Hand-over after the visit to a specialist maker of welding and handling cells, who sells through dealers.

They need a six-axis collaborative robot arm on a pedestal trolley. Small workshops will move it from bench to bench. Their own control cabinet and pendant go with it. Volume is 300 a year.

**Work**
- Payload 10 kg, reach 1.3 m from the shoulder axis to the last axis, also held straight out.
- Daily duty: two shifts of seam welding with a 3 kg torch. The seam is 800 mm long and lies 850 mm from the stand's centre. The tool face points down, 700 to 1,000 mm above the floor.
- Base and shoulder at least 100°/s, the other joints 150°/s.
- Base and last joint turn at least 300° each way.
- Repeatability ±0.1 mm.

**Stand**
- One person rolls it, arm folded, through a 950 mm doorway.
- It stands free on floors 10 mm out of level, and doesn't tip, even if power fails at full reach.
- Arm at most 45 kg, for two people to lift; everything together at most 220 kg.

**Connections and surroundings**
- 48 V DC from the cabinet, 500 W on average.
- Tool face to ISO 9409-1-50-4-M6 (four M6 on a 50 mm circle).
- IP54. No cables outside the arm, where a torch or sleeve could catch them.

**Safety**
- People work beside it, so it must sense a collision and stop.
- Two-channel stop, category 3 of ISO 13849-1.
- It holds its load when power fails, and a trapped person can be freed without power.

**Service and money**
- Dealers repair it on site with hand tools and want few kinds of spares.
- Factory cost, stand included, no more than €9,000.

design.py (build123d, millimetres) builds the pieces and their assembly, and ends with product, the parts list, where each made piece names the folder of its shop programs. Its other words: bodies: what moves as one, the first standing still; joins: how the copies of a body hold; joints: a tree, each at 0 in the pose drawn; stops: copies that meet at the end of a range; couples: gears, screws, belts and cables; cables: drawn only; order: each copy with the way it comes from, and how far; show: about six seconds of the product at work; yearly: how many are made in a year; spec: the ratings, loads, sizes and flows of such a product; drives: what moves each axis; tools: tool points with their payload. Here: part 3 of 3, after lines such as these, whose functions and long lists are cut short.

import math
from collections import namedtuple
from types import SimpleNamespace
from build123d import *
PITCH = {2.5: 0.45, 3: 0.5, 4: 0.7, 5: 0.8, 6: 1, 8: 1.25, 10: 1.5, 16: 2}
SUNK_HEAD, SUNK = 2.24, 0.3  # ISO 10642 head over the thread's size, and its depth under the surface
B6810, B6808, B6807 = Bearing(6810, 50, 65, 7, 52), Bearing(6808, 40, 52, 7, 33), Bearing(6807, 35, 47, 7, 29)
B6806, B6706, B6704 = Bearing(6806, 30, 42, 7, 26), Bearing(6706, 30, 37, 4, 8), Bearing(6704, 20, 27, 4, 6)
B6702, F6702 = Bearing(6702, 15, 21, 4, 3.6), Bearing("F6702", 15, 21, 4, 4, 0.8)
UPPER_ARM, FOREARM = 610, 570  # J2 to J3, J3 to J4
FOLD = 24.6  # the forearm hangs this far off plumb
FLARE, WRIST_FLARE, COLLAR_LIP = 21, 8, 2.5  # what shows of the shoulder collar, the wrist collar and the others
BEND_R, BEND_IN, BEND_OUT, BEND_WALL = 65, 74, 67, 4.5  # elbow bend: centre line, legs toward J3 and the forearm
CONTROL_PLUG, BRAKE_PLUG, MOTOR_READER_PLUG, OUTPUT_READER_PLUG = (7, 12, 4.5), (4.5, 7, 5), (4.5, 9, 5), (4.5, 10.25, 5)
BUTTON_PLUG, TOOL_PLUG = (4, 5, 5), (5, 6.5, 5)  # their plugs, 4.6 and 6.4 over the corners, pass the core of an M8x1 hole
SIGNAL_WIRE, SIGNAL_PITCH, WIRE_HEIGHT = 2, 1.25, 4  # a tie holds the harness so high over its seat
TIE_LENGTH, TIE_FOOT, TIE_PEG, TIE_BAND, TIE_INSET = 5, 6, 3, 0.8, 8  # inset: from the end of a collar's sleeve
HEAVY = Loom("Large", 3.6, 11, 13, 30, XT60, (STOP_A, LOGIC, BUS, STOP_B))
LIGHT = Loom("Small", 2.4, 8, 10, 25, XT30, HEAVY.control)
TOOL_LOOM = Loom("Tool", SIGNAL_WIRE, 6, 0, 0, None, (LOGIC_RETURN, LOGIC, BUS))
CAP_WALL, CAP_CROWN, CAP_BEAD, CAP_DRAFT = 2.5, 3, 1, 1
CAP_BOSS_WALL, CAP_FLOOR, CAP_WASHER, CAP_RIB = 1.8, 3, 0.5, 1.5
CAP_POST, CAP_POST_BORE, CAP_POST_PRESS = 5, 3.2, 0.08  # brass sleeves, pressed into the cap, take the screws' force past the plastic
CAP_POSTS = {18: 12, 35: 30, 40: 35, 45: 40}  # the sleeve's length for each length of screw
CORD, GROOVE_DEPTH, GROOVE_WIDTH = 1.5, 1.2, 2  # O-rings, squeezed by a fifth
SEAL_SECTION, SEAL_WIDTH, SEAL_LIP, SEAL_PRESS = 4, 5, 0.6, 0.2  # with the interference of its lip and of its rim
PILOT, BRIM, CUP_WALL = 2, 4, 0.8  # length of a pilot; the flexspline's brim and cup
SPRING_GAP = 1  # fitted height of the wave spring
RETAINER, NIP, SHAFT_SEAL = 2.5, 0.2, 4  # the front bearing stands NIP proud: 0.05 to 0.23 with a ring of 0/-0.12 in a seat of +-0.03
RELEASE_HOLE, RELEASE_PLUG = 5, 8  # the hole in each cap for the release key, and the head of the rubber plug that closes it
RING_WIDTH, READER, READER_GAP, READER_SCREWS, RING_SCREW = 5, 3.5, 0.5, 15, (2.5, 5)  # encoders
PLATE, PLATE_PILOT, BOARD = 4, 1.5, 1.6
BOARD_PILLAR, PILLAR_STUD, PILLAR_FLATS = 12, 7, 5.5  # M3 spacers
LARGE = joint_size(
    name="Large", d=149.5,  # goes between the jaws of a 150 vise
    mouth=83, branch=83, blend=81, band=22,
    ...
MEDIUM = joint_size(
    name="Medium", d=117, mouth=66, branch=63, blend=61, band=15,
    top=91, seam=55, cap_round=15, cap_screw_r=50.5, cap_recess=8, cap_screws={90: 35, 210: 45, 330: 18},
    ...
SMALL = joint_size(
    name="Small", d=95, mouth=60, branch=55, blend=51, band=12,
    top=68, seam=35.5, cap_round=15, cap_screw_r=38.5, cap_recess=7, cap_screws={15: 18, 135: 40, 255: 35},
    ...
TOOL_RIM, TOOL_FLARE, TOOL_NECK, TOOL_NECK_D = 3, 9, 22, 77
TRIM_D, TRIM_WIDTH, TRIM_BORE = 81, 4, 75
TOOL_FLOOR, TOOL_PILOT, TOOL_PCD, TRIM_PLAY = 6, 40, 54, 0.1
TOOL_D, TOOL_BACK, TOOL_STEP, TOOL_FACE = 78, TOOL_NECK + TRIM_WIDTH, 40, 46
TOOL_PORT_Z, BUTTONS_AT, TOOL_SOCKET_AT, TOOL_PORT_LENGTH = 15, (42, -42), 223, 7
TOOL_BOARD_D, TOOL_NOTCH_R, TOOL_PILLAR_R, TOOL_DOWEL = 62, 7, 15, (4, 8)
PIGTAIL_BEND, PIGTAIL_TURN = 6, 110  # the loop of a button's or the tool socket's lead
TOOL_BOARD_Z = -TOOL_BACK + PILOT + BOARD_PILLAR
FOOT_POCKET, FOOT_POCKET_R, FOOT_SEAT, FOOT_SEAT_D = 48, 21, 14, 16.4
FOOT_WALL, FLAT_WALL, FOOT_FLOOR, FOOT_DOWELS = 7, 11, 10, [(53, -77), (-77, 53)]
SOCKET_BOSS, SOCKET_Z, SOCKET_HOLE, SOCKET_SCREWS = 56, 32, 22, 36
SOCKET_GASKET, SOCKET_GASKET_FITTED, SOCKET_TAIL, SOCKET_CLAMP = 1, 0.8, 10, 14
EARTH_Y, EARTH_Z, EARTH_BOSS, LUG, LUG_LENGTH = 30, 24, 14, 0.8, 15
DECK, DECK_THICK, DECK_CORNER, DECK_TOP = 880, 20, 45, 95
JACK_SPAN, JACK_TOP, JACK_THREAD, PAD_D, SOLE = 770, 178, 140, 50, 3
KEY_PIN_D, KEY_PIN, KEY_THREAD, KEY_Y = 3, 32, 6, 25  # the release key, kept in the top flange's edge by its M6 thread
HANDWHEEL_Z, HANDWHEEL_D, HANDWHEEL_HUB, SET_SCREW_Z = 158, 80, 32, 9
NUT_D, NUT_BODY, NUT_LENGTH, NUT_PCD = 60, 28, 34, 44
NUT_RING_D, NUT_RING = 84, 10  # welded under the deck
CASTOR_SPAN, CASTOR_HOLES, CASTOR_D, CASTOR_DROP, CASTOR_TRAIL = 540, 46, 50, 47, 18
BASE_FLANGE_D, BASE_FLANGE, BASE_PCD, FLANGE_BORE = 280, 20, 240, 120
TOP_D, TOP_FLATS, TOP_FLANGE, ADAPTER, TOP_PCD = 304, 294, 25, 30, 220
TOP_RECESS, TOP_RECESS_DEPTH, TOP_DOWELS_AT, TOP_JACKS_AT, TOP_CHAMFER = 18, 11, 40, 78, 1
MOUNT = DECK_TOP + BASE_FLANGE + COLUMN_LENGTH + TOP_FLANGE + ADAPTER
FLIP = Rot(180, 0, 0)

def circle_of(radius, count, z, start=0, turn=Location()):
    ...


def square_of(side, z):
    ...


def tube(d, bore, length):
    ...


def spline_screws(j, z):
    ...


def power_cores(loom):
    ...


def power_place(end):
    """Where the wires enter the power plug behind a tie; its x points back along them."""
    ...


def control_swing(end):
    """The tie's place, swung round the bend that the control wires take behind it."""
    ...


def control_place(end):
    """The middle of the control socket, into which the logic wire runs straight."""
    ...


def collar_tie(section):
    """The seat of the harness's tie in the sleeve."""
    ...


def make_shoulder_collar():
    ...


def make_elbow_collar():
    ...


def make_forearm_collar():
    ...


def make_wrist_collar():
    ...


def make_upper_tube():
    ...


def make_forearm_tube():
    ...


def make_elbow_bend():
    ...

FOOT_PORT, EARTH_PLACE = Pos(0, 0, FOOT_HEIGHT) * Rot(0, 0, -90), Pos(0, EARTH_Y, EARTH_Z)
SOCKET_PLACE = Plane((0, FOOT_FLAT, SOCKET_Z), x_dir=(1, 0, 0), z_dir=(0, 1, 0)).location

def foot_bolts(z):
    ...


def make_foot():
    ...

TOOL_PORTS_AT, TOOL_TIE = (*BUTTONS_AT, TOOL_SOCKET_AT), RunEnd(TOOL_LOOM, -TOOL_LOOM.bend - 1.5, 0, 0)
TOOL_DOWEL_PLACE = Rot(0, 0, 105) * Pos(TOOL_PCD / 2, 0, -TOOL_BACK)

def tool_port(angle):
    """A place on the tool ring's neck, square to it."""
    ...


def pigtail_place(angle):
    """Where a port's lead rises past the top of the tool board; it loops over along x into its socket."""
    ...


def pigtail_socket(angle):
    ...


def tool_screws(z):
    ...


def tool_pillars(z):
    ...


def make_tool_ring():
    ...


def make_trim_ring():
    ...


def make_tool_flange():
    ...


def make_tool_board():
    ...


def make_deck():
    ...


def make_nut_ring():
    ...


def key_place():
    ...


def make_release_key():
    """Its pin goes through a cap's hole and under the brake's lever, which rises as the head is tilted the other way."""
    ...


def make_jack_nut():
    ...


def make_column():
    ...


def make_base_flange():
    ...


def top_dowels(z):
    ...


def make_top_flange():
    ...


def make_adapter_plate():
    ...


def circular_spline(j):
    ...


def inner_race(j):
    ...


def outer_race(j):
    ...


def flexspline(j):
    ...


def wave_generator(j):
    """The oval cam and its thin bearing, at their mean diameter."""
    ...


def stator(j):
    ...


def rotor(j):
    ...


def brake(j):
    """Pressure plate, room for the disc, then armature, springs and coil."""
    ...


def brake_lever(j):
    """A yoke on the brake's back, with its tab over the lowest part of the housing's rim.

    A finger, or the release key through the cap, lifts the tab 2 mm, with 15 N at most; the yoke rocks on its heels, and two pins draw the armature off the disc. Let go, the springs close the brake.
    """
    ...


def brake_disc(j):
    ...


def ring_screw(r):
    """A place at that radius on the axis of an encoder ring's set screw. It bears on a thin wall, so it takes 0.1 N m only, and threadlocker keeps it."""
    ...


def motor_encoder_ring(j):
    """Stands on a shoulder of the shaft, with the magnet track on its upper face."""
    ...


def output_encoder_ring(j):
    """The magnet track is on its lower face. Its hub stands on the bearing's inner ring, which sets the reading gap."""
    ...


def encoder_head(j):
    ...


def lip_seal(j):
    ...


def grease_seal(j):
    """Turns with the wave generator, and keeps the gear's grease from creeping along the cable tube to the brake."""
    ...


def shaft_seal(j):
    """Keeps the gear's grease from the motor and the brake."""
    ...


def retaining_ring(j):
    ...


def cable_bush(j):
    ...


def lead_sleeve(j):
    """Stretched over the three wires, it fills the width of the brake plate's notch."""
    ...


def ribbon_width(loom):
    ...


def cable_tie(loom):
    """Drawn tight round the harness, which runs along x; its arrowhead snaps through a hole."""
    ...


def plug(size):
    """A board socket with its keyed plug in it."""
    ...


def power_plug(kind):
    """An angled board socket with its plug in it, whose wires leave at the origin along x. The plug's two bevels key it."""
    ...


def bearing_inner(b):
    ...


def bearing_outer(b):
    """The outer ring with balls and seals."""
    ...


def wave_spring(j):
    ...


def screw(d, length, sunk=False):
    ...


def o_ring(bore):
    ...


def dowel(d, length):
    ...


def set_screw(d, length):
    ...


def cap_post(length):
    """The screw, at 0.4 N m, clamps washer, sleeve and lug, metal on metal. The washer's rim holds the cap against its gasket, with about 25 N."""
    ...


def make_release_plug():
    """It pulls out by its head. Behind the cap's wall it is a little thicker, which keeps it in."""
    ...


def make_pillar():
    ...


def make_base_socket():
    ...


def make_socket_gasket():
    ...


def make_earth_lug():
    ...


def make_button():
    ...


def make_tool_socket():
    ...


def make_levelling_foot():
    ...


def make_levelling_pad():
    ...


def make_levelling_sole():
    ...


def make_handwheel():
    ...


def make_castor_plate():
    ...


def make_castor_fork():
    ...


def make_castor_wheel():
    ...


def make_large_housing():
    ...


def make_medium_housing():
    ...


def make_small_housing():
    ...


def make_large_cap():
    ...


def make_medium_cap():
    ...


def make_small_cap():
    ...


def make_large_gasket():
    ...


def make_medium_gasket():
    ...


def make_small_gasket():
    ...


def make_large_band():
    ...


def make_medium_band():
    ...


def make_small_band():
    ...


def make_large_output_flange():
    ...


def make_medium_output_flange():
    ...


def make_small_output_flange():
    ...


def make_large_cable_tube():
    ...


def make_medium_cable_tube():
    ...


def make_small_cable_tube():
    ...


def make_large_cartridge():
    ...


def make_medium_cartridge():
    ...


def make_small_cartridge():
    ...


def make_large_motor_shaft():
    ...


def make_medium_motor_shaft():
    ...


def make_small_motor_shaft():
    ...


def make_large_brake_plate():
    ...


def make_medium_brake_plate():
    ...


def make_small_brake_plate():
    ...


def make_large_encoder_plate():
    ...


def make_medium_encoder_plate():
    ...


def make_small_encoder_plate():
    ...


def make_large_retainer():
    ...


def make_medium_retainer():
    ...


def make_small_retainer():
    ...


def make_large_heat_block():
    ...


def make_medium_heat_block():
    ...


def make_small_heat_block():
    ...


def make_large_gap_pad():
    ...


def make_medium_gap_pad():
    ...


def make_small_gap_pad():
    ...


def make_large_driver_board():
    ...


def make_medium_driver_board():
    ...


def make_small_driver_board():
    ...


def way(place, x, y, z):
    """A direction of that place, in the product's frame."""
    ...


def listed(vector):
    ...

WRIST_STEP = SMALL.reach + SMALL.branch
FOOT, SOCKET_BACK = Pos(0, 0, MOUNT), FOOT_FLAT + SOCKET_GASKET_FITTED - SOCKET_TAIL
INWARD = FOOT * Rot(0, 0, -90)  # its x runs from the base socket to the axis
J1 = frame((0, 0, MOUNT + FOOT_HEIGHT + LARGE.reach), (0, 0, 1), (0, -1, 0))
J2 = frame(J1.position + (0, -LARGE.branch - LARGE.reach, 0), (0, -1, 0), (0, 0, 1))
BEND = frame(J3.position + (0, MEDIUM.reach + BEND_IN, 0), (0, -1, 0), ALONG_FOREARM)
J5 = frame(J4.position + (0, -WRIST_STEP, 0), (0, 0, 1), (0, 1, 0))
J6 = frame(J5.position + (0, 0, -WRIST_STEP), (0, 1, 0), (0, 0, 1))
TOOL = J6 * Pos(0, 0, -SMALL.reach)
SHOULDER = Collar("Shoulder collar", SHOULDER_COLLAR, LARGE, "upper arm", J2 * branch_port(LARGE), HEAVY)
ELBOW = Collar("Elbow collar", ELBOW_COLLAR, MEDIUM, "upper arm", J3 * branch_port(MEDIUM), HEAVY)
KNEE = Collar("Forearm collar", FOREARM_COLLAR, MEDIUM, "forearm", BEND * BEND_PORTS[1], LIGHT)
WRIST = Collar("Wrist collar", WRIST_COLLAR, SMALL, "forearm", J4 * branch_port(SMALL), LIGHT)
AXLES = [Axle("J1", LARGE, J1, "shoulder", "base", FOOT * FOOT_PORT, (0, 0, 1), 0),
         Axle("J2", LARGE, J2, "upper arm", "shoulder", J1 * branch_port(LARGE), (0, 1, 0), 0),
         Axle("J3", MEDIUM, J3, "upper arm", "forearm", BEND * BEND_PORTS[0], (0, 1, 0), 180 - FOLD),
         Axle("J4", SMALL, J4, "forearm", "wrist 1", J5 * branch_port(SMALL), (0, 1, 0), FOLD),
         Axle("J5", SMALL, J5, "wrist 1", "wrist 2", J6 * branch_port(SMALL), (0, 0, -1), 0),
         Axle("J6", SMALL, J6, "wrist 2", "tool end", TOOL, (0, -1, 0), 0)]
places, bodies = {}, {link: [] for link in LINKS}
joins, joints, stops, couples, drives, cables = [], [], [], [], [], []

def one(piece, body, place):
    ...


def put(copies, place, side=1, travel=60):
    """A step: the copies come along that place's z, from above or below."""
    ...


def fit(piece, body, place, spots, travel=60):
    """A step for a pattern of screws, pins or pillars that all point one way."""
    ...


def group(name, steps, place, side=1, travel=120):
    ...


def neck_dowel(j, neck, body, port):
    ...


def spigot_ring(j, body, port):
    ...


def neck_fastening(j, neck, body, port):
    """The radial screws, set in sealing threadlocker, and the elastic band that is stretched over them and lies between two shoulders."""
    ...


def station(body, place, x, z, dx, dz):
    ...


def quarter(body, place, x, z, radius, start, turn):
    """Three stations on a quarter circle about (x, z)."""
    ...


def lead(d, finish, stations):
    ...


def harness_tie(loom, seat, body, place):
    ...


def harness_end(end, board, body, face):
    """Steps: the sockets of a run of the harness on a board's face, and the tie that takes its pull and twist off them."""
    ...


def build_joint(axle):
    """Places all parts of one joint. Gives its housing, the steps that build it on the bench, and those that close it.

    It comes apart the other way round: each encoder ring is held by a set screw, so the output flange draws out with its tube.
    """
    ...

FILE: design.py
def build_trolley():
    top, under = Pos(0, 0, DECK_TOP), Pos(0, 0, DECK_TOP - DECK_THICK)
    deck, rings = one("Deck", "base", under), [one("Nut ring", "base", under * spot) for spot in square_of(JACK_SPAN, -NUT_RING)]
    joins.extend([ring, deck, "weld"] for ring in rings)  # MAG fillets
    steps = [{"put": [deck]}, put(rings, under, -1)]
    for k, spot in enumerate(square_of(CASTOR_SPAN, DECK_TOP - DECK_THICK), 1):
        hub, swivel, wheel = spot * Pos(CASTOR_TRAIL, 0, -CASTOR_DROP), f"swivel {k}", f"castor {k}"
        steps += [put([one("Castor plate", "base", spot), one("Castor fork", swivel, spot), one("Castor wheel", wheel, hub * Rot(90, 0, 0))], spot, -1),
                  fit("Screw M6x12", "base", spot, [p * FLIP for p in square_of(CASTOR_HOLES, -3)], 90)]
        joints.append({"name": swivel, "type": "hinge", "on": "base", "moves": swivel, "at": listed((spot * Pos(0, 0, -11)).position), "axis": [0, 0, 1]})
        joints.append({"name": wheel, "type": "hinge", "on": swivel, "moves": wheel, "at": listed(hub.position), "axis": [0, 1, 0]})
    # as drawn the feet hold the castors 3 clear; screwed further down, they lift the trolley
    lowered, raised = (360 * travel / PITCH[16] for travel in (DECK_TOP - HANDWHEEL_Z, DECK_TOP - NUT_LENGTH - JACK_TOP + JACK_THREAD))
    for k, spot in enumerate(square_of(JACK_SPAN, 0), 1):
        jack, grip = f"jack {k}", spot * Pos(0, 0, HANDWHEEL_Z)
        nut, spindle, handwheel = one("Jack nut", "base", spot * top), one("Levelling foot", jack, spot), one("Handwheel", jack, grip)
        steps += [put(nut, top), fit("Bright sunk screw M4x25", "base", spot * top, circle_of(NUT_PCD / 2, 4, -SUNK)),
                  put([spindle, one("Levelling pad", jack, spot), one("Levelling sole", jack, spot)], top, -1, 130), put(handwheel, top),
                  fit("Set screw M5x8", jack, grip, [Pos(HANDWHEEL_HUB / 2, 0, SET_SCREW_Z) * Rot(0, 90, 0)], 20)]
        joints.append({"name": jack, "type": "screw", "on": "base", "moves": jack, "at": listed((spot * top).position), "axis": [0, 0, 1],
                       "pitch": PITCH[16], "range": [lowered, raised]})
        stops.extend([{"joint": jack, "at": lowered, "between": [handwheel, nut]}, {"joint": jack, "at": raised, "between": [spindle, nut]}])
    head = Pos(0, 0, MOUNT - ADAPTER)
    low, post = one("Base flange", "base", top), one("Column", "base", top * Pos(0, 0, BASE_FLANGE))
    high, adapter, foot = one("Top flange", "base", head * Pos(0, 0, -TOP_FLANGE)), one("Adapter plate", "base", head), one("Foot", "base", FOOT)
    plate_pins, foot_pins = fit("Dowel 10x40", "base", head, top_dowels(-15)), fit("Dowel 6x16", "base", FOOT, [Pos(x, y, -10) for x, y in FOOT_DOWELS])
    bolts = [{"put": [one("Screw M10x35", "base", top * spot)], "path": [[0, 0, 50], listed(way(spot, 80, 0, 0))]}
             for spot in circle_of(BASE_PCD / 2, 6, BASE_FLANGE)]
    joins.extend([[post, low, "weld"], [post, high, "weld"]])  # MAG fillets all round
    joins.extend([pin, seat, "press"] for pins, seat in ((plate_pins, high), (foot_pins, adapter)) for pin in pins["put"])
    inlet = FOOT * SOCKET_PLACE * Pos(0, 0, SOCKET_GASKET_FITTED)
    lead(HEAVY.wire, "yellow rubber", [station("base", INWARD, -y, EARTH_Z + 2.4, 1, 0) for y in (SOCKET_BACK, EARTH_Y + LUG_LENGTH)])  # earth
    return foot, [*steps, *group("pedestal", [{"put": [low]}, put(post, top), put(high, top)], top),
                  *bolts, fit("Release key", "base", head * Pos(0, 0, -TOP_FLANGE), [key_place()]), plate_pins, put(adapter, top),
                  fit("Bright screw M10x35", "base", FOOT, circle_of(TOP_PCD / 2, 6, -TOP_RECESS_DEPTH)), foot_pins, put(foot, top),
                  fit("Washer M8", "base", FOOT, foot_bolts(FOOT_SEAT), 90), fit("Screw M8x30", "base", FOOT, foot_bolts(FOOT_SEAT + 1.6), 110),
                  fit("Socket gasket", "base", FOOT, [SOCKET_PLACE]), put(one("Base socket", "base", inlet), inlet),
                  fit("Screw M3x10", "base", inlet, circle_of(SOCKET_SCREWS / 2, 2, 4)),
                  fit("Earth lug", "base", FOOT, [EARTH_PLACE], 90), fit("Screw M4x8", "base", FOOT, [EARTH_PLACE * Pos(0, 0, LUG)], 90),
                  neck_dowel(LARGE, foot, "base", FOOT * FOOT_PORT)]


def build_tube(piece, first, second, shown):
    """A tube with a collar bonded into each end."""
    pipe, ends = one(piece, first.body, first.port * Pos(0, 0, first.size.band + shown)), []
    for end in (first, second):
        sleeve = one(end.name, end.body, end.port)
        joins.append([pipe, sleeve, "glue"])  # structural epoxy, cured in a jig that clocks the two dowel holes
        ends.append([{"put": [sleeve]}, harness_tie(end.loom, sleeve, end.body, end.port * collar_tie(end.section)), spigot_ring(end.size, end.body, end.port)])
    return group(piece.lower(), [*ends[0], put(pipe, first.port), *group(second.name.lower(), ends[1], first.port, 1, 60)], first.port, 1, 40)


def pigtail(d, finish, angle, aside):
    """A port's lead comes up through its notch in the tool board, and loops over into a socket from above."""
    shifted = TOOL * Pos(way(Rot(0, 0, angle), 0, aside, 0))
    port, loop, bend = shifted * Rot(0, 0, angle), shifted * pigtail_place(angle), PIGTAIL_BEND
    over = [quarter("tool end", loop, bend, TOOL_PLUG[2], bend, start, -1) for start in (180, 90)]
    lead(d, finish, [*quarter("tool end", port, TOOL_NECK_D / 2 - TOOL_PORT_LENGTH, bend - TOOL_PORT_Z, bend, 270, -1), *over[0], *over[1][1:]])


def build_tool_end():
    """The ports come with their leads and plugs, and are screwed in, in thread sealant, before the tool board goes in."""
    body, face = "tool end", TOOL * Pos(0, 0, TOOL_BOARD_Z + BOARD)
    ring, flange, board = one("Tool ring", body, TOOL), one("Tool flange", body, TOOL), one("Tool board", body, TOOL * Pos(0, 0, TOOL_BOARD_Z))
    pin = one("Dowel {}x{}".format(*TOOL_DOWEL), body, TOOL * TOOL_DOWEL_PLACE * Pos(0, 0, -TOOL_DOWEL[1] / 2))
    ports = [fit(piece, body, TOOL, [tool_port(angle)], 30) for piece, angle in zip(("Button", "Button", "Tool socket"), TOOL_PORTS_AT)]
    sockets = [one(piece, body, TOOL * pigtail_socket(angle)) for piece, angle in zip(("Button socket", "Button socket", "Tool lead socket"), TOOL_PORTS_AT)]
    for angle in BUTTONS_AT:
        pigtail(1, "red rubber", angle, 0.6)
        pigtail(1, "black rubber", angle, -0.6)
    pigtail(SIGNAL_WIRE, "grey rubber", TOOL_SOCKET_AT, 0)
    joins.extend([[pin, flange, "press"], *([socket, board, "solder"] for socket in sockets)])
    return ring, [{"put": [ring]}, neck_dowel(SMALL, ring, body, TOOL), put(one("Trim ring", body, TOOL), TOOL, -1),
                  put(one(f"O-ring {TRIM_BORE - 2 * CORD:g}", body, TOOL * Pos(0, 0, GROOVE_DEPTH / 2 - TOOL_BACK)), TOOL, -1),
                  *group("tool flange", [{"put": [flange]}, put(pin, TOOL)], TOOL, -1, 60),
                  fit("Screw M3x12", body, TOOL, tool_screws(TOOL_FLOOR - TOOL_BACK)), fit("Pillar", body, TOOL, tool_pillars(PILOT - TOOL_BACK)), *ports,
                  *group("tool board", [{"put": [board]}, put(sockets, TOOL), *harness_end(TOOL_TIE, board, body, face)], TOOL),
                  fit("Screw M3x8", body, face, tool_pillars(0))]


def build_robot():
    """Shoulder, and forearm with wrist, are coupled on the bench, where a straight driver reaches all round each neck. The caps go on last."""
    shells, benches, closings = zip(*map(build_joint, AXLES))
    foot, steps = build_trolley()
    ring, tool_end = build_tool_end()
    ports, bend = [axle.port for axle in AXLES], one("Elbow bend", "forearm", BEND)
    shoulder = benches[0] + group("J2", benches[1], ports[1], 1, 40) + neck_fastening(LARGE, shells[0], "shoulder", ports[1])
    forearm = [{"put": [bend]}, *(neck_dowel(MEDIUM, bend, "forearm", port) for port in (ports[2], KNEE.port))]
    forearm += build_tube("Forearm tube", KNEE, WRIST, COLLAR_LIP) + neck_fastening(MEDIUM, bend, "forearm", KNEE.port)
    forearm += group("J4", benches[3], WRIST.port, -1, 40) + neck_fastening(SMALL, shells[3], "forearm", WRIST.port)
    forearm += group("J5", benches[4], ports[3], -1, 40) + neck_fastening(SMALL, shells[4], "wrist 1", ports[3])
    forearm += group("J6", benches[5], ports[4], -1, 40) + neck_fastening(SMALL, shells[5], "wrist 2", ports[4])
    forearm += group("tool end", tool_end, TOOL, -1, 40) + neck_fastening(SMALL, ring, "tool end", TOOL)
    steps += group("shoulder", shoulder, ports[0], 1, 40) + neck_fastening(LARGE, foot, "base", ports[0])
    steps += build_tube("Upper tube", SHOULDER, ELBOW, FLARE) + neck_fastening(LARGE, shells[1], "upper arm", SHOULDER.port)
    steps += group("J3", benches[2], ELBOW.port, -1, 40) + neck_fastening(MEDIUM, shells[2], "upper arm", ELBOW.port)
    steps += group("forearm", forearm, ports[2], -1, 40) + neck_fastening(MEDIUM, bend, "forearm", ports[2])
    return steps + [step for closing in closings for step in closing]


# ================================================================ harness
# Seven finished runs of torsion-rated wire, drawn in as each neck is coupled. Their plugs pass a cable tube one after the other: over its corners
# the XT60 measures 17.5 at most and the XT30 11.4, in bushes of 17.8 and 11.8, and the control plug (10 x 4.2) 10.9.
# Each run is tied at both ends and in the collars. Through a joint its wires lie loose, cut 8 longer than their way, which isn't drawn
def backward(stations):
    return [(body, point, -along, side) for body, point, along, side in stations[::-1]]


def tied(end):
    return station(end.body, end.port * collar_tie(end.section), 0, WIRE_HEIGHT, 1, 0)


def to_branch(axle, end=None):
    """From the driver's tie over its edge, down beside the drive and out along the branch; with a collar, to its tie."""
    j, at, body, bend = axle.size, axle.place, axle.case, axle.size.branch_loom.bend
    top, level = at * Pos(0, j.drop_y), min(collar_tie(end.section).position.X - WIRE_HEIGHT, j.throat_r - 6) if end else 0
    return [station(body, top, j.ties[1].x, j.z_wires, 1, 0), *quarter(body, top, j.drop_r - bend, j.z_wires - bend, bend, 90, -1),
            *quarter(body, at, j.drop_r + bend, level + bend, bend, 180, 1), *([(*tied(end)[:3], way(at, 0, 1, 0))] if end else [])]


def to_output(axle, onward):
    """From the driver's tie down the cable tube, in whose length the wires twist to the side of the onward place."""
    j, at, body, bend = axle.size, axle.place, axle.case, axle.size.tube_bend
    mouth = (*station(axle.out, at, 0, j.z_web - 3, 0, -1)[:3], way(onward, 0, 1, 0))
    return [station(body, at, j.ties[0].x, j.z_wires, 1, 0), *quarter(body, at, -bend, j.z_wires - bend, bend, 90, -1), mouth]


def twisted(stations):
    """Adds a station for each 45 degrees that the wires twist along a straight."""
    laid = stations[:1]
    for (body, start, along, side), end in zip(stations, stations[1:]):
        angle = math.degrees(math.atan2(side.cross(end[3]).dot(along), side.dot(end[3])))
        count = round(abs(angle) / 45)
        laid += [(body, start + (end[1] - start) * k / count, along, side.rotate(Axis((0, 0, 0), along), angle * k / count)) for k in range(1, count)] + [end]
    return laid


def from_plug(core, offset, body, face, end):
    """One wire's stations from its pole up to the tie, in which it lies that far off the middle."""
    if core in end.loom.control:
        pole = face * control_place(end) * Pos(CONTROL_PLUG[0] / 2, core.pole * SIGNAL_PITCH)
        return [station(body, pole, 0, CONTROL_PLUG[2] - 1.5, 1, 0), station(body, face * control_swing(end) * Pos(0, offset), 0, WIRE_HEIGHT, 1, 0)]
    kind = end.loom.plug
    return [station(body, face * power_place(end) * Pos(0, core.pole * kind.pitch), 0, kind.height / 2, 1, 0)]


def harness(stations, first, last):
    """Motor supply, return, stop line A, logic supply, bus pair and stop line B, side by side from tie to tie. first, last: link, face and end on each board."""
    loom = last[2].loom
    stations, edge = twisted(stations), -ribbon_width(loom) / 2
    for core in (*power_cores(loom), *loom.control):
        offset, edge = edge + core.d / 2, edge + core.d
        run = [(body, point + side * offset, along, side) for body, point, along, side in stations]
        lead(core.d, f"{core.colour} rubber", (from_plug(core, offset, *first) if first else []) + run + backward(from_plug(core, offset, *last)))


def lay_harness():
    def ends(k):
        return [(axle.case, axle.place * Pos(0, 0, axle.size.z_board + BOARD), axle.size.ties[k]) for axle in AXLES]

    (a1, a2, a3, a4, a5, a6), tubes, branches = AXLES, ends(0), ends(1)
    inlet = [*(station("base", INWARD, x - SOCKET_BACK, SOCKET_Z, 1, 0) for x in (0, SOCKET_CLAMP)), *quarter("base", INWARD, -30, SOCKET_Z + 30, 30, 270, 1)]
    sweep = BEND_R + collar_tie(KNEE.section).position.X - WIRE_HEIGHT
    round_bend = [*quarter("forearm", BEND, sweep, BEND_R, sweep, 180, 1), tied(KNEE)]
    face, bend = TOOL * Pos(0, 0, TOOL_BOARD_Z + BOARD), TOOL_LOOM.bend
    outlet = [station("tool end", face, TOOL_TIE.x, WIRE_HEIGHT, 1, 0), *quarter("tool end", face, -bend, WIRE_HEIGHT + bend, bend, 270, 1)]
    harness(inlet + backward(to_output(a1, INWARD)), None, tubes[0])
    harness(to_branch(a1) + backward(to_output(a2, J1)), branches[0], tubes[1])
    harness(to_branch(a2, SHOULDER) + backward(to_branch(a3, ELBOW)), branches[1], branches[2])
    harness(to_output(a3, BEND) + round_bend + backward(to_branch(a4, WRIST)), tubes[2], branches[3])
    harness(to_output(a4, J5) + backward(to_branch(a5)), tubes[3], branches[4])
    harness(to_output(a5, J6) + backward(to_branch(a6)), tubes[4], branches[5])
    harness(to_output(a6, TOOL) + backward(outlet), tubes[5], ("tool end", face, TOOL_TIE))


def tool_down_at(x, y, z, spin):
    """Joint angles that hold the tool face level over that point."""
    aside, out = -J5.position.Y, math.hypot(x, y)
    j1 = math.degrees(math.atan2(y, x) + math.asin(aside / out))
    across, rise = math.sqrt(out ** 2 - aside ** 2) - WRIST_STEP, z + SMALL.reach + TOOL_FACE - J2.position.Z
    elbow = math.acos((across ** 2 + rise ** 2 - UPPER_ARM ** 2 - FOREARM ** 2) / (2 * UPPER_ARM * FOREARM))
    j2 = math.degrees(math.atan2(across, rise) - math.atan2(FOREARM * math.sin(elbow), UPPER_ARM + FOREARM * math.cos(elbow)))
    j3 = math.degrees(elbow) - (180 - FOLD)
    return {axle.name: round(angle, 1) for axle, angle in zip(AXLES, (j1, j2, j3, -90 - j2 - j3, 90, j1 + spin))}


order = build_robot()
lay_harness()


def copies(name, piece):
    return [place * piece for place in places[name]]


if __name__ == "__main__":
    assembly = Compound(children=[
        *copies("Deck", make_deck()),  # Deck
        *copies("Base flange", make_base_flange()),  # Base flange
        *copies("Column", make_column()),  # Column
        *copies("Top flange", make_top_flange()),  # Top flange
        *copies("Adapter plate", make_adapter_plate()),  # Adapter plate
        *copies("Nut ring", make_nut_ring()),  # Nut ring
        *copies("Release key", make_release_key()),  # Release key
        *copies("Jack nut", make_jack_nut()),  # Jack nut
        *copies("Levelling foot", make_levelling_foot()),  # Levelling foot
        *copies("Levelling pad", make_levelling_pad()),  # Levelling pad
        *copies("Levelling sole", make_levelling_sole()),  # Levelling sole
        *copies("Handwheel", make_handwheel()),  # Handwheel
        *copies("Castor plate", make_castor_plate()),  # Castor plate
        *copies("Castor fork", make_castor_fork()),  # Castor fork
        *copies("Castor wheel", make_castor_wheel()),  # Castor wheel
        *copies("Foot", make_foot()),  # Foot
        *copies("Base socket", make_base_socket()),  # Base socket
        *copies("Socket gasket", make_socket_gasket()),  # Socket gasket
        *copies("Earth lug", make_earth_lug()),  # Earth lug
        *copies("Shoulder collar", make_shoulder_collar()),  # Shoulder collar
        *copies("Upper tube", make_upper_tube()),  # Upper tube
        *copies("Elbow collar", make_elbow_collar()),  # Elbow collar
        *copies("Elbow bend", make_elbow_bend()),  # Elbow bend
        *copies("Forearm collar", make_forearm_collar()),  # Forearm collar
        *copies("Forearm tube", make_forearm_tube()),  # Forearm tube
        *copies("Wrist collar", make_wrist_collar()),  # Wrist collar
        *copies("Tool ring", make_tool_ring()),  # Tool ring
        *copies("Trim ring", make_trim_ring()),  # Trim ring
        *copies("Tool flange", make_tool_flange()),  # Tool flange
        *copies("Tool board", make_tool_board()),  # Tool board
        *copies("Button", make_button()),  # Button
        *copies("Tool socket", make_tool_socket()),  # Tool socket
        *copies("Large housing", make_large_housing()),  # Large housing
        *copies("Large cap", make_large_cap()),  # Large cap
        *copies("Large gasket", make_large_gasket()),  # Large gasket
        *copies("Large band", make_large_band()),  # Large band
        *copies("Large output flange", make_large_output_flange()),  # Large output flange
        *copies("Large cable tube", make_large_cable_tube()),  # Large cable tube
        *copies("Large cartridge", make_large_cartridge()),  # Large cartridge
        *copies("Large retainer", make_large_retainer()),  # Large retainer
        *copies("Large motor shaft", make_large_motor_shaft()),  # Large motor shaft
        *copies("Large brake plate", make_large_brake_plate()),  # Large brake plate
        *copies("Large encoder plate", make_large_encoder_plate()),  # Large encoder plate
        *copies("Large heat block", make_large_heat_block()),  # Large heat block
        *copies("Large gap pad", make_large_gap_pad()),  # Large gap pad
        *copies("Large driver board", make_large_driver_board()),  # Large driver board
        *copies("Large flexspline", flexspline(LARGE)),  # Large flexspline
        *copies("Large outer race", outer_race(LARGE)),  # Large outer race
        *copies("Large inner race", inner_race(LARGE)),  # Large inner race
        *copies("Large circular spline", circular_spline(LARGE)),  # Large circular spline
        *copies("Large wave generator", wave_generator(LARGE)),  # Large wave generator
        *copies("Large stator", stator(LARGE)),  # Large stator
        *copies("Large rotor", rotor(LARGE)),  # Large rotor
        *copies("Large brake", brake(LARGE)),  # Large brake
        *copies("Large brake disc", brake_disc(LARGE)),  # Large brake disc
        *copies("Large brake lever", brake_lever(LARGE)),  # Large brake lever
        *copies("Large motor encoder ring", motor_encoder_ring(LARGE)),  # Large motor encoder ring
        *copies("Large output encoder ring", output_encoder_ring(LARGE)),  # Large output encoder ring
        *copies("Large motor encoder head", encoder_head(LARGE)),  # Large motor encoder head
        *copies("Large output encoder head", encoder_head(LARGE)),  # Large output encoder head
        *copies("Large lip seal", lip_seal(LARGE)),  # Large lip seal
        *copies("Large grease seal", grease_seal(LARGE)),  # Large grease seal
        *copies("Large shaft seal", shaft_seal(LARGE)),  # Large shaft seal
        *copies("Large retaining ring", retaining_ring(LARGE)),  # Large retaining ring
        *copies("Large cable bush", cable_bush(LARGE)),  # Large cable bush
        *copies("Large lead sleeve", lead_sleeve(LARGE)),  # Large lead sleeve
        *copies("Large wave spring", wave_spring(LARGE)),  # Large wave spring
        *copies("Large motor socket", power_plug(LARGE.motor_plug)),  # Large motor socket
        *copies("Medium housing", make_medium_housing()),  # Medium housing
        *copies("Medium cap", make_medium_cap()),  # Medium cap
        *copies("Medium gasket", make_medium_gasket()),  # Medium gasket
        *copies("Medium band", make_medium_band()),  # Medium band
        *copies("Medium output flange", make_medium_output_flange()),  # Medium output flange
        *copies("Medium cable tube", make_medium_cable_tube()),  # Medium cable tube
        *copies("Medium cartridge", make_medium_cartridge()),  # Medium cartridge
        *copies("Medium retainer", make_medium_retainer()),  # Medium retainer
        *copies("Medium motor shaft", make_medium_motor_shaft()),  # Medium motor shaft
        *copies("Medium brake plate", make_medium_brake_plate()),  # Medium brake plate
        *copies("Medium encoder plate", make_medium_encoder_plate()),  # Medium encoder plate
        *copies("Medium heat block", make_medium_heat_block()),  # Medium heat block
        *copies("Medium gap pad", make_medium_gap_pad()),  # Medium gap pad
        *copies("Medium driver board", make_medium_driver_board()),  # Medium driver board
        *copies("Medium flexspline", flexspline(MEDIUM)),  # Medium flexspline
        *copies("Medium outer race", outer_race(MEDIUM)),  # Medium outer race
        *copies("Medium inner race", inner_race(MEDIUM)),  # Medium inner race
        *copies("Medium circular spline", circular_spline(MEDIUM)),  # Medium circular spline
        *copies("Medium wave generator", wave_generator(MEDIUM)),  # Medium wave generator
        *copies("Medium stator", stator(MEDIUM)),  # Medium stator
        *copies("Medium rotor", rotor(MEDIUM)),  # Medium rotor
        *copies("Medium brake", brake(MEDIUM)),  # Medium brake
        *copies("Medium brake disc", brake_disc(MEDIUM)),  # Medium brake disc
        *copies("Medium brake lever", brake_lever(MEDIUM)),  # Medium brake lever
        *copies("Medium motor encoder ring", motor_encoder_ring(MEDIUM)),  # Medium motor encoder ring
        *copies("Medium output encoder ring", output_encoder_ring(MEDIUM)),  # Medium output encoder ring
        *copies("Medium motor encoder head", encoder_head(MEDIUM)),  # Medium motor encoder head
        *copies("Medium output encoder head", encoder_head(MEDIUM)),  # Medium output encoder head
        *copies("Medium lip seal", lip_seal(MEDIUM)),  # Medium lip seal
        *copies("Medium grease seal", grease_seal(MEDIUM)),  # Medium grease seal
        *copies("Medium shaft seal", shaft_seal(MEDIUM)),  # Medium shaft seal
        *copies("Medium retaining ring", retaining_ring(MEDIUM)),  # Medium retaining ring
        *copies("Medium cable bush", cable_bush(MEDIUM)),  # Medium cable bush
        *copies("Medium lead sleeve", lead_sleeve(MEDIUM)),  # Medium lead sleeve
        *copies("Medium wave spring", wave_spring(MEDIUM)),  # Medium wave spring
        *copies("Medium motor socket", power_plug(MEDIUM.motor_plug)),  # Medium motor socket
        *copies("Small housing", make_small_housing()),  # Small housing
        *copies("Small cap", make_small_cap()),  # Small cap
        *copies("Small gasket", make_small_gasket()),  # Small gasket
        *copies("Small band", make_small_band()),  # Small band
        *copies("Small output flange", make_small_output_flange()),  # Small output flange
        *copies("Small cable tube", make_small_cable_tube()),  # Small cable tube
        *copies("Small cartridge", make_small_cartridge()),  # Small cartridge
        *copies("Small retainer", make_small_retainer()),  # Small retainer
        *copies("Small motor shaft", make_small_motor_shaft()),  # Small motor shaft
        *copies("Small brake plate", make_small_brake_plate()),  # Small brake plate
        *copies("Small encoder plate", make_small_encoder_plate()),  # Small encoder plate
        *copies("Small heat block", make_small_heat_block()),  # Small heat block
        *copies("Small gap pad", make_small_gap_pad()),  # Small gap pad
        *copies("Small driver board", make_small_driver_board()),  # Small driver board
        *copies("Small flexspline", flexspline(SMALL)),  # Small flexspline
        *copies("Small outer race", outer_race(SMALL)),  # Small outer race
        *copies("Small inner race", inner_race(SMALL)),  # Small inner race
        *copies("Small circular spline", circular_spline(SMALL)),  # Small circular spline
        *copies("Small wave generator", wave_generator(SMALL)),  # Small wave generator
        *copies("Small stator", stator(SMALL)),  # Small stator
        *copies("Small rotor", rotor(SMALL)),  # Small rotor
        *copies("Small brake", brake(SMALL)),  # Small brake
        *copies("Small brake disc", brake_disc(SMALL)),  # Small brake disc
        *copies("Small brake lever", brake_lever(SMALL)),  # Small brake lever
        *copies("Small motor encoder ring", motor_encoder_ring(SMALL)),  # Small motor encoder ring
        *copies("Small output encoder ring", output_encoder_ring(SMALL)),  # Small output encoder ring
        *copies("Small motor encoder head", encoder_head(SMALL)),  # Small motor encoder head
        *copies("Small output encoder head", encoder_head(SMALL)),  # Small output encoder head
        *copies("Small lip seal", lip_seal(SMALL)),  # Small lip seal
        *copies("Small grease seal", grease_seal(SMALL)),  # Small grease seal
        *copies("Small shaft seal", shaft_seal(SMALL)),  # Small shaft seal
        *copies("Small retaining ring", retaining_ring(SMALL)),  # Small retaining ring
        *copies("Small cable bush", cable_bush(SMALL)),  # Small cable bush
        *copies("Small lead sleeve", lead_sleeve(SMALL)),  # Small lead sleeve
        *copies("Small wave spring", wave_spring(SMALL)),  # Small wave spring
        *copies("Small motor socket", power_plug(SMALL.motor_plug)),  # Small motor socket
        *copies("Large power socket", power_plug(HEAVY.plug)),  # Large power socket
        *copies("Large cable tie", cable_tie(HEAVY)),  # Large cable tie
        *copies("Small power socket", power_plug(LIGHT.plug)),  # Small power socket
        *copies("Small cable tie", cable_tie(LIGHT)),  # Small cable tie
        *copies("Tool cable tie", cable_tie(TOOL_LOOM)),  # Tool cable tie
        *copies("Control socket", plug(CONTROL_PLUG)),  # Control socket
        *copies("Brake socket", plug(BRAKE_PLUG)),  # Brake socket
        *copies("Motor encoder socket", plug(MOTOR_READER_PLUG)),  # Motor encoder socket
        *copies("Output encoder socket", plug(OUTPUT_READER_PLUG)),  # Output encoder socket
        *copies("Button socket", plug(BUTTON_PLUG)),  # Button socket
        *copies("Tool lead socket", plug(TOOL_PLUG)),  # Tool lead socket
        *copies("Cap post 12 long", cap_post(12)),  # Cap post 12 long
        *copies("Cap post 30 long", cap_post(30)),  # Cap post 30 long
        *copies("Cap post 35 long", cap_post(35)),  # Cap post 35 long
        *copies("Cap post 40 long", cap_post(40)),  # Cap post 40 long
        *copies("Release plug", make_release_plug()),  # Release plug
        *copies("Sealing washer", tube(6, 3, CAP_WASHER)),  # Sealing washer
        *copies("Washer M8", tube(16, 8.4, 1.6)),  # Washer M8
        *copies("Pillar", make_pillar()),  # Pillar
        *copies("Bearing F6702 inner", bearing_inner(F6702)),  # Bearing F6702 inner
        *copies("Bearing F6702 outer", bearing_outer(F6702)),  # Bearing F6702 outer
        *copies("Bearing 6702 inner", bearing_inner(B6702)),  # Bearing 6702 inner
        *copies("Bearing 6702 outer", bearing_outer(B6702)),  # Bearing 6702 outer
        *copies("Bearing 6704 inner", bearing_inner(B6704)),  # Bearing 6704 inner
        *copies("Bearing 6704 outer", bearing_outer(B6704)),  # Bearing 6704 outer
        *copies("Bearing 6706 inner", bearing_inner(B6706)),  # Bearing 6706 inner
        *copies("Bearing 6706 outer", bearing_outer(B6706)),  # Bearing 6706 outer
        *copies("Bearing 6806 inner", bearing_inner(B6806)),  # Bearing 6806 inner
        *copies("Bearing 6806 outer", bearing_outer(B6806)),  # Bearing 6806 outer
        *copies("Bearing 6807 inner", bearing_inner(B6807)),  # Bearing 6807 inner
        *copies("Bearing 6807 outer", bearing_outer(B6807)),  # Bearing 6807 outer
        *copies("Bearing 6808 inner", bearing_inner(B6808)),  # Bearing 6808 inner
        *copies("Bearing 6808 outer", bearing_outer(B6808)),  # Bearing 6808 outer
        *copies("Bearing 6810 inner", bearing_inner(B6810)),  # Bearing 6810 inner
        *copies("Bearing 6810 outer", bearing_outer(B6810)),  # Bearing 6810 outer
        *copies("Dowel 3x8", dowel(3, 8)),  # Dowel 3x8
        *copies("Dowel 4x8", dowel(4, 8)),  # Dowel 4x8
        *copies("Dowel 6x16", dowel(6, 16)),  # Dowel 6x16
        *copies("Dowel 10x40", dowel(10, 40)),  # Dowel 10x40

        *copies("O-ring 72", o_ring(72)),  # O-ring 72
        *copies("O-ring 77", o_ring(77)),  # O-ring 77
        *copies("O-ring 100", o_ring(100)),  # O-ring 100
        *copies("O-ring 133", o_ring(133)),  # O-ring 133
        *copies("Screw M2.5x6", screw(2.5, 6)),  # Screw M2.5x6
        *copies("Screw M2.5x12", screw(2.5, 12)),  # Screw M2.5x12
        *copies("Screw M2.5x16", screw(2.5, 16)),  # Screw M2.5x16
        *copies("Screw M3x8", screw(3, 8)),  # Screw M3x8
        *copies("Screw M3x10", screw(3, 10)),  # Screw M3x10
        *copies("Screw M3x12", screw(3, 12)),  # Screw M3x12
        *copies("Screw M3x14", screw(3, 14)),  # Screw M3x14
        *copies("Screw M3x16", screw(3, 16)),  # Screw M3x16
        *copies("Screw M3x20", screw(3, 20)),  # Screw M3x20
        *copies("Screw M3x25", screw(3, 25)),  # Screw M3x25
        *copies("Screw M4x8", screw(4, 8)),  # Screw M4x8
        *copies("Screw M4x16", screw(4, 16)),  # Screw M4x16
        *copies("Screw M4x35", screw(4, 35)),  # Screw M4x35
        *copies("Screw M5x20", screw(5, 20)),  # Screw M5x20
        *copies("Screw M5x45", screw(5, 45)),  # Screw M5x45
        *copies("Screw M6x12", screw(6, 12)),  # Screw M6x12
        *copies("Screw M8x30", screw(8, 30)),  # Screw M8x30
        *copies("Screw M10x35", screw(10, 35)),  # Screw M10x35
        *copies("Bright screw M3x18", screw(3, 18)),  # Bright screw M3x18
        *copies("Bright screw M3x35", screw(3, 35)),  # Bright screw M3x35
        *copies("Bright screw M3x40", screw(3, 40)),  # Bright screw M3x40
        *copies("Bright screw M3x45", screw(3, 45)),  # Bright screw M3x45
        *copies("Bright screw M10x35", screw(10, 35)),  # Bright screw M10x35
        *copies("Sunk screw M2.5x8", screw(2.5, 8, sunk=True)),  # Sunk screw M2.5x8
        *copies("Sunk screw M3x8", screw(3, 8, sunk=True)),  # Sunk screw M3x8
        *copies("Sunk screw M3x12", screw(3, 12, sunk=True)),  # Sunk screw M3x12
        *copies("Sunk screw M4x12", screw(4, 12, sunk=True)),  # Sunk screw M4x12
        *copies("Sunk screw M5x12", screw(5, 12, sunk=True)),  # Sunk screw M5x12
        *copies("Bright sunk screw M4x25", screw(4, 25, sunk=True)),  # Bright sunk screw M4x25
        *copies("Set screw M2.5x5", set_screw(2.5, 5)),  # Set screw M2.5x5
        *copies("Set screw M5x8", set_screw(5, 8)),  # Set screw M5x8
    ])

# ================================================================ the product
BLUE, BLACK, SATIN = "#a9c3dc", "#141518 paint", "#b4bfc8 anodised"
CAST, BAR = "aluminium A356", "aluminium 6061-T6"
STEEL, TOUGH = "mild steel S235", "alloy steel 42CrMo4"
JACK, CASTOR = "levelling foot M16x140, pad 50 with a non-slip rubber sole", "swivel plate castor 50, 100 kg"


def made(name, material, finish, **more):
    return {name: {"folder": name.lower().replace(" ", "_"), "material": material, "finish": finish, **more}}


def bought(name, sold_as, material, finish, grams, **more):
    return {name: {"bought": sold_as, "material": material, "finish": finish, "grams": round(grams, 1), **more}}


def thread(d, place, length, male=False, pitch=None):
    return {"male": male, "d": d, "pitch": pitch or PITCH[d], "from": listed(place.position), "to": listed((place * Pos(0, 0, -length)).position)}


def connector(kind):
    return f"keyed angled board connector {kind.series}PW with plug, {kind.poles} poles, {kind.amps} A, peak {2 * kind.amps} A", "PA6", "yellow plastic", kind.poles * kind.amps / 10


def joint_pieces(j):
    n, oil_seal = j.name, ("rubber NBR", "green rubber")
    gear = f"strain wave reducer, hat type size {j.gear_size}, high-torque series, ratio {j.ratio - 1}, with crossed roller bearing"
    motor = f"frameless servo motor {j.stator_d} mm, 48 V {j.watts} W, {j.motor_nm} N m"
    stop = f"spring-applied brake {j.brake_d} mm, 48 V, {j.brake_nm} N m, with hand-release lever"
    taps = [thread(j.spline_screw[0], p, j.spline_width - 2) for p in spline_screws(j, j.z_gear)]
    rings = [bought(f"{n} {which} encoder ring", f"absolute encoder magnet ring {bore} x {j.ring_d} on a hub for a set screw", "steel", "blackened steel", j.ring_d ** 2 / 50,
                    threads=[thread(RING_SCREW[0], ring_screw(j.ring_d / 2), (j.ring_d - bore) / 2)]) for which, bore in (("motor", j.tip_d), ("output", j.guide.bore))]
    return {
        **made(f"{n} housing", CAST, f"{BLUE} paint"), **made(f"{n} cap", "ABS", f"{BLUE} plastic"), **made(f"{n} gasket", "foam", "grey rubber"),
        **made(f"{n} band", "silicone", f"{BLUE} plastic"), **made(f"{n} output flange", BAR, "aluminium"), **made(f"{n} cable tube", TOUGH, "blackened steel"),
        **made(f"{n} cartridge", BAR, "aluminium"), **made(f"{n} motor shaft", "steel C45", "blackened steel"), **made(f"{n} brake plate", BAR, "aluminium"),
        **made(f"{n} retainer", BAR, "aluminium"), **made(f"{n} encoder plate", BAR, "aluminium"), **made(f"{n} driver board", "FR4", "green plastic"),
        **made(f"{n} heat block", BAR, "aluminium"), **made(f"{n} gap pad", "silicone", "grey rubber"),
        **bought(f"{n} flexspline", gear, "steel", "steel", 0.11 * j.gear_grams), **bought(f"{n} outer race", gear, "steel", "steel", 0.28 * j.gear_grams),
        **bought(f"{n} inner race", gear, "steel", "steel", 0.23 * j.gear_grams), **bought(f"{n} wave generator", gear, "steel", "steel", 0.16 * j.gear_grams),
        **bought(f"{n} circular spline", gear, "steel", "blackened steel", 0.22 * j.gear_grams, threads=taps),
        **bought(f"{n} stator", motor, "steel", "copper", j.stator_grams), **bought(f"{n} rotor", motor, "steel", "steel", j.rotor_grams),
        **bought(f"{n} brake", stop, "steel", "zinc steel", 0.85 * j.brake_grams), **bought(f"{n} brake disc", stop, "steel", "blackened steel", 0.1 * j.brake_grams),
        **bought(f"{n} brake lever", stop, "steel", "red paint", 0.05 * j.brake_grams),
        **rings[0], **bought(f"{n} motor encoder head", f"absolute magnetic encoder read head 3.3 V for a {j.ring_d} mm ring", "PBT-GF30", "black plastic", 4),
        **rings[1], **bought(f"{n} output encoder head", f"absolute multi-turn magnetic encoder read head 3.3 V for a {j.ring_d} mm ring, with a Wiegand turn counter",
                             "PBT-GF30", "black plastic", 5),
        **bought(f"{n} grease seal", f"shaft sealing ring NBR, type G {j.tube_d} x {j.nose_d} x {j.nose_seal}", *oil_seal, j.tube_d / 12),
        **bought(f"{n} shaft seal", f"shaft sealing ring NBR, type G {j.front.bore} x {j.seal_d} x {SHAFT_SEAL}", *oil_seal, j.front.bore / 12),
        **bought(f"{n} lip seal", f"thin-section rotary shaft seal, to order, NBR {j.spigot} x {j.spigot + 2 * SEAL_SECTION} x {SEAL_WIDTH}", "rubber NBR", "black rubber", j.spigot / 12),
        **bought(f"{n} retaining ring", f"flat-wire snap ring (circlip), light series, for a {j.front.bore} mm shaft", "spring steel", "steel", j.front.bore / 20, flexible=True),
        **bought(f"{n} cable bush", f"rubber cable bush for a {j.tube_bore} mm bore", "rubber NBR", "black rubber", 0.5),
        **bought(f"{n} lead sleeve", f"neoprene sleeve grommet for three {j.phase_wire} mm wires", "rubber CR", "black rubber", 0.2),
        **bought(f"{n} wave spring", f"bearing preload wave washer {j.rear.d} mm, {j.preload} N at {SPRING_GAP} mm", "spring steel", "steel", 1, flexible=True),
        **bought(f"{n} motor socket", *connector(j.motor_plug))}


pieces = {
    **joint_pieces(LARGE), **joint_pieces(MEDIUM), **joint_pieces(SMALL),
    **made("Foot", CAST, f"{BLUE} paint"), **made("Elbow bend", CAST, f"{BLUE} paint"), **made("Upper tube", BAR, SATIN), **made("Forearm tube", BAR, SATIN),
    **made("Shoulder collar", BAR, SATIN), **made("Elbow collar", BAR, SATIN), **made("Forearm collar", BAR, SATIN), **made("Wrist collar", BAR, SATIN),
    **made("Tool ring", BAR, "black anodised"), **made("Trim ring", "acetal (POM)", "white plastic"), **made("Tool flange", BAR, "aluminium"),
    **made("Tool board", "FR4", "green plastic"), **made("Deck", STEEL, BLACK), **made("Column", STEEL, BLACK), **made("Base flange", STEEL, BLACK),
    **made("Top flange", STEEL, BLACK), **made("Adapter plate", STEEL, BLACK), **made("Nut ring", STEEL, BLACK),
    **made("Release key", "steel C45", "zinc steel", threads=[thread(6, Pos(), KEY_THREAD, True)]),
    **bought("Release plug", f"rubber plug for a {RELEASE_HOLE} mm hole in a {CAP_WALL} mm wall", "rubber NBR", "red rubber", 0.3),
    **made("Jack nut", "steel C45", "blackened steel", threads=[thread(16, Pos(), NUT_LENGTH)]),
    **bought("Base socket", "rectangular bulkhead connector, 48 V 40 A with earth, 7 control poles and a cable clamp", "zinc", "zinc steel", 65),
    **bought("Socket gasket", "flange gasket of the bulkhead connector", "rubber NBR", "black rubber", 1.2),
    **bought("Earth lug", "crimp ring terminal M4, 4 mm2", "copper", "zinc steel", 1.3),
    **bought("Button", "sealed push button M8x1, 24 V, with leads and plug", "stainless steel 304", "chrome", 5, threads=[thread(8, Pos(), TOOL_PORT_LENGTH, True, 1)]),
    **bought("Tool socket", "M8 panel connector, 6 poles, 24 V 1 A, with lead and plug", "brass C360", "chrome", 6, threads=[thread(8, Pos(), TOOL_PORT_LENGTH, True, 1)]),
    **bought("Levelling foot", JACK, "steel", "zinc steel", 290, threads=[thread(16, Pos(0, 0, JACK_TOP), JACK_THREAD, True)]),
    **bought("Levelling pad", JACK, "PA6-GF30", "black plastic", 35),
    **bought("Levelling sole", JACK, "rubber NBR", "black rubber", 7),
    **bought("Handwheel", "fluted handwheel 80 with M16 bush", "bakelite", "black plastic", 130,
             threads=[thread(16, FLIP, JACK_TOP - HANDWHEEL_Z), thread(5, Pos(HANDWHEEL_HUB / 2, 0, SET_SCREW_Z) * Rot(0, 90, 0), 8)]),
    **bought("Castor plate", CASTOR, "steel", "zinc steel", 140), **bought("Castor fork", CASTOR, "steel", "zinc steel", 140),
    **bought("Castor wheel", CASTOR, "PA6", "black plastic", 60), **bought("Sealing washer", "self-retaining tinned copper sealing washer M3, 6 x 0.5", "copper", "zinc steel", 0.1),
    **bought("Pillar", f"hexagon spacer M3x{BOARD_PILLAR}, male and female", "brass C360", "brass", 2.4,
             threads=[thread(3, Pos(), PILLAR_STUD, True), thread(3, Pos(0, 0, BOARD_PILLAR), 8)]),
    "Washer M8": {"bought": "ISO7089 M8"}}
for b in (B6810, B6808, B6807, B6806, B6706, B6704, B6702, F6702):
    for half, share in (("inner", 0.35), ("outer", 0.65)):
        pieces |= bought(f"Bearing {b.number} {half}", f"ball bearing {b.number}-2RZ, {b.bore} x {b.d} x {b.width}", "steel", "steel", share * b.grams)
for height in CAP_POSTS.values():
    pieces |= bought(f"Cap post {height} long", f"compression limiter {CAP_POST_BORE} x {CAP_POST} x {height}, one end knurled", "brass C360", "brass", height / 10)
for loom in (HEAVY, LIGHT):
    pieces |= bought(f"{loom.name} power socket", *connector(loom.plug))
for loom in (HEAVY, LIGHT, TOOL_LOOM):
    pieces |= bought(f"{loom.name} cable tie", f"push-mount cable tie clip for a {TIE_PEG} mm hole and a {ribbon_width(loom):.0f} mm bundle", "PA6", "white plastic", 0.2, flexible=True)
for name, entry, poles, amps in (("Control socket", "side", 7, 1.5), ("Brake socket", "side", 2, 2), ("Motor encoder socket", "side", 6, 1),
                                 ("Output encoder socket", "side", 7, 1), ("Button socket", "top", 2, 1), ("Tool lead socket", "top", 6, 1)):
    pieces |= bought(name, f"keyed {entry}-entry board connector with plug, {poles} poles, {amps} A", "PA6", "white plastic", 0.4)
for kind, standard in (("Screw", "ISO4762"), ("Sunk screw", "ISO10642"), ("Set screw", "ISO4026"), ("Dowel", "ISO2338")):
    pieces |= {name: {"bought": name.replace(kind, standard)} for name in places if name.startswith(kind)}
for kind, standard in (("Bright screw", "ISO4762"), ("Bright sunk screw", "ISO10642")):
    pieces |= {name: {"bought": name.replace(kind, standard), "finish": "zinc steel"} for name in places if name.startswith(kind)}
pieces |= {name: {"bought": f"ORING {name.split()[1]}x{CORD}"} for name in places if name.startswith("O-ring")}

ARM_GRAMS, TROLLEY_GRAMS = 36500, 176000
PAYLOAD = 10
SEAM_X, SEAM_Z = 850, 720

product = {
    "name": "Six-axis collaborative robot arm on a pedestal trolley",
    "yearly": 300,
    "pieces": pieces,
    "bodies": bodies,
    "joins": joins,
    "joints": joints,
    "stops": stops,
    "couples": couples,
    # "rated" is the gear's torque for its full life at 2000 rpm. Stretched level with 10 kg, J2 holds 271 N m and J3 120: over that,
    # whose housings take no larger gears, but under their limits for the average torque (281 and 140), which the controller watches, and under the peak.
    # On the free-standing trolley the controller keeps J1 and J2 under 350 N m: the rubber soles slip from 850 at J1, and two feet lift from 460 at J2.
    "drives": drives,
    "tools": [{"on": "Tool flange-1", "at": listed((TOOL * Pos(0, 0, -TOOL_FACE)).position), "payload_kg": PAYLOAD}],
    # Rails, all 48 V DC from the control cabinet at the base socket, passed from driver to driver, with one return (black).
    #   Motors (red): 10 A in use and 35 A for moments, under which the controller keeps the sum. A slow 30 A fuse in the cabinet guards 4 mm2 and the
    #   XT60 plugs as far as J3; a slow 15 A fuse on its driver guards the wrist's 1.5 mm2 and XT30 plugs (12 A rated, 21 A peak).
    #   The cabinet's resistor, on the arm's side of the contactors, takes the braking energy.
    #   Logic (blue): 1 A, always on. Each driver makes 12 V 0.3 A of it, and 3.3 V 0.15 A for controller and read heads; the tool board
    #   makes 24 V 0.6 A for the tool socket, and 3.3 V.
    #   Stop line A (white): 1 A. It alone feeds the six brake coils, and it closes the first of two switches in each gate drivers' supply.
    #   Stop line B (brown): 10 mA. It closes the second of these, and a switch in each brake coil's return.
    # Stop, in two channels (category 3). Either line alone turns the bridges off and closes the brakes, whatever the firmware does. Each is a screened
    #   wire at its own end of the plugs, with its screen, at 0 V, on the next pole: chafing earths it, and the arm stops. The cabinet's safety board dips
    #   each line in turn for 0.2 ms and reads it back, and each driver reads both, so a short to a rail or to the other line shows in running.
    #   Before each start it opens one line at a time, and the drivers check that gate supply and brake coil have gone off.
    #   The pendant's stop button has the controller brake the arm, in 0.83 s at most. The safety board opens both lines and the motors' contactors
    #   at standstill, at once if the speed doesn't fall, and after 1 s at the latest. There is no fan.
    # Rescue, without any power: pull the red plug out of the joint's cap, support the link, and lift the lever of its brake with the release key.
    # Earth. From the base socket to a screw of its own in the foot; the links are bonded only by their screws and bearings, and carry 48 V at most.
    # Motors. The three-phase bridge of the joint's own driver, by three orange wires: 17 A rated and 30 A peak at J1 and J2 (MR60 plug),
    #   10 and 19 A at J3, 4 and 7 A in the wrist (MR30), all rms. The drivers measure each phase to 64, 32 and 16 A, either way.
    #   The bridge's heat goes through gap pad, heat block, encoder plate, brake plate and cartridge into the housing.
    # Brakes. From stop line A to two low-side switches in series, line B's and the driver's, by a grey two-core lead;
    #   a diode and a 33 V suppressor make them drop fast.
    # Encoders. Two absolute read heads a joint, each by a grey six-core lead to an SPI port of the driver. The motor's gives commutation and the
    #   fine angle. The output's tells which turn the motor is in, and counts the joint's turns without power; its zero is stored on a mastering jig.
    # Bus. One RS-485 pair (green) from the base socket through all drivers to the tool board, which terminates it. It doesn't leave the arm there:
    #   the tool socket has an RS-485 port of its own, which bears a short to the tool's 24 V.
    # Tool end. Two buttons, each by a pair of wires, and the M8 socket, by a grey six-core lead, to the tool board.
    "cables": cables,
    "order": order,
    "show": [{"move": tool_down_at(SEAM_X, -400, SEAM_Z + 150, -180), "seconds": 1.8},
             {"move": tool_down_at(SEAM_X, -400, SEAM_Z, -180), "seconds": 0.5},
             *[{"move": tool_down_at(SEAM_X, y, SEAM_Z, 0.4 * y - 20), "seconds": 0.6, "steady": True} for y in (-200, 0, 200, 400)],
             {"move": tool_down_at(SEAM_X, 400, SEAM_Z + 150, 140), "seconds": 0.5},
             {"move": {axle.name: 0 for axle in AXLES}, "seconds": 1.8}],
    "spec": {"grams": ARM_GRAMS + TROLLEY_GRAMS, "volts": 48, "watts": 500, "ip": 54, "mates": [["Tool flange-1", "PCD 50"]],
             "loads": [{"on": "Tool flange-1", "newtons": 10 * PAYLOAD, "way": [0, 0, -1]}]},
}
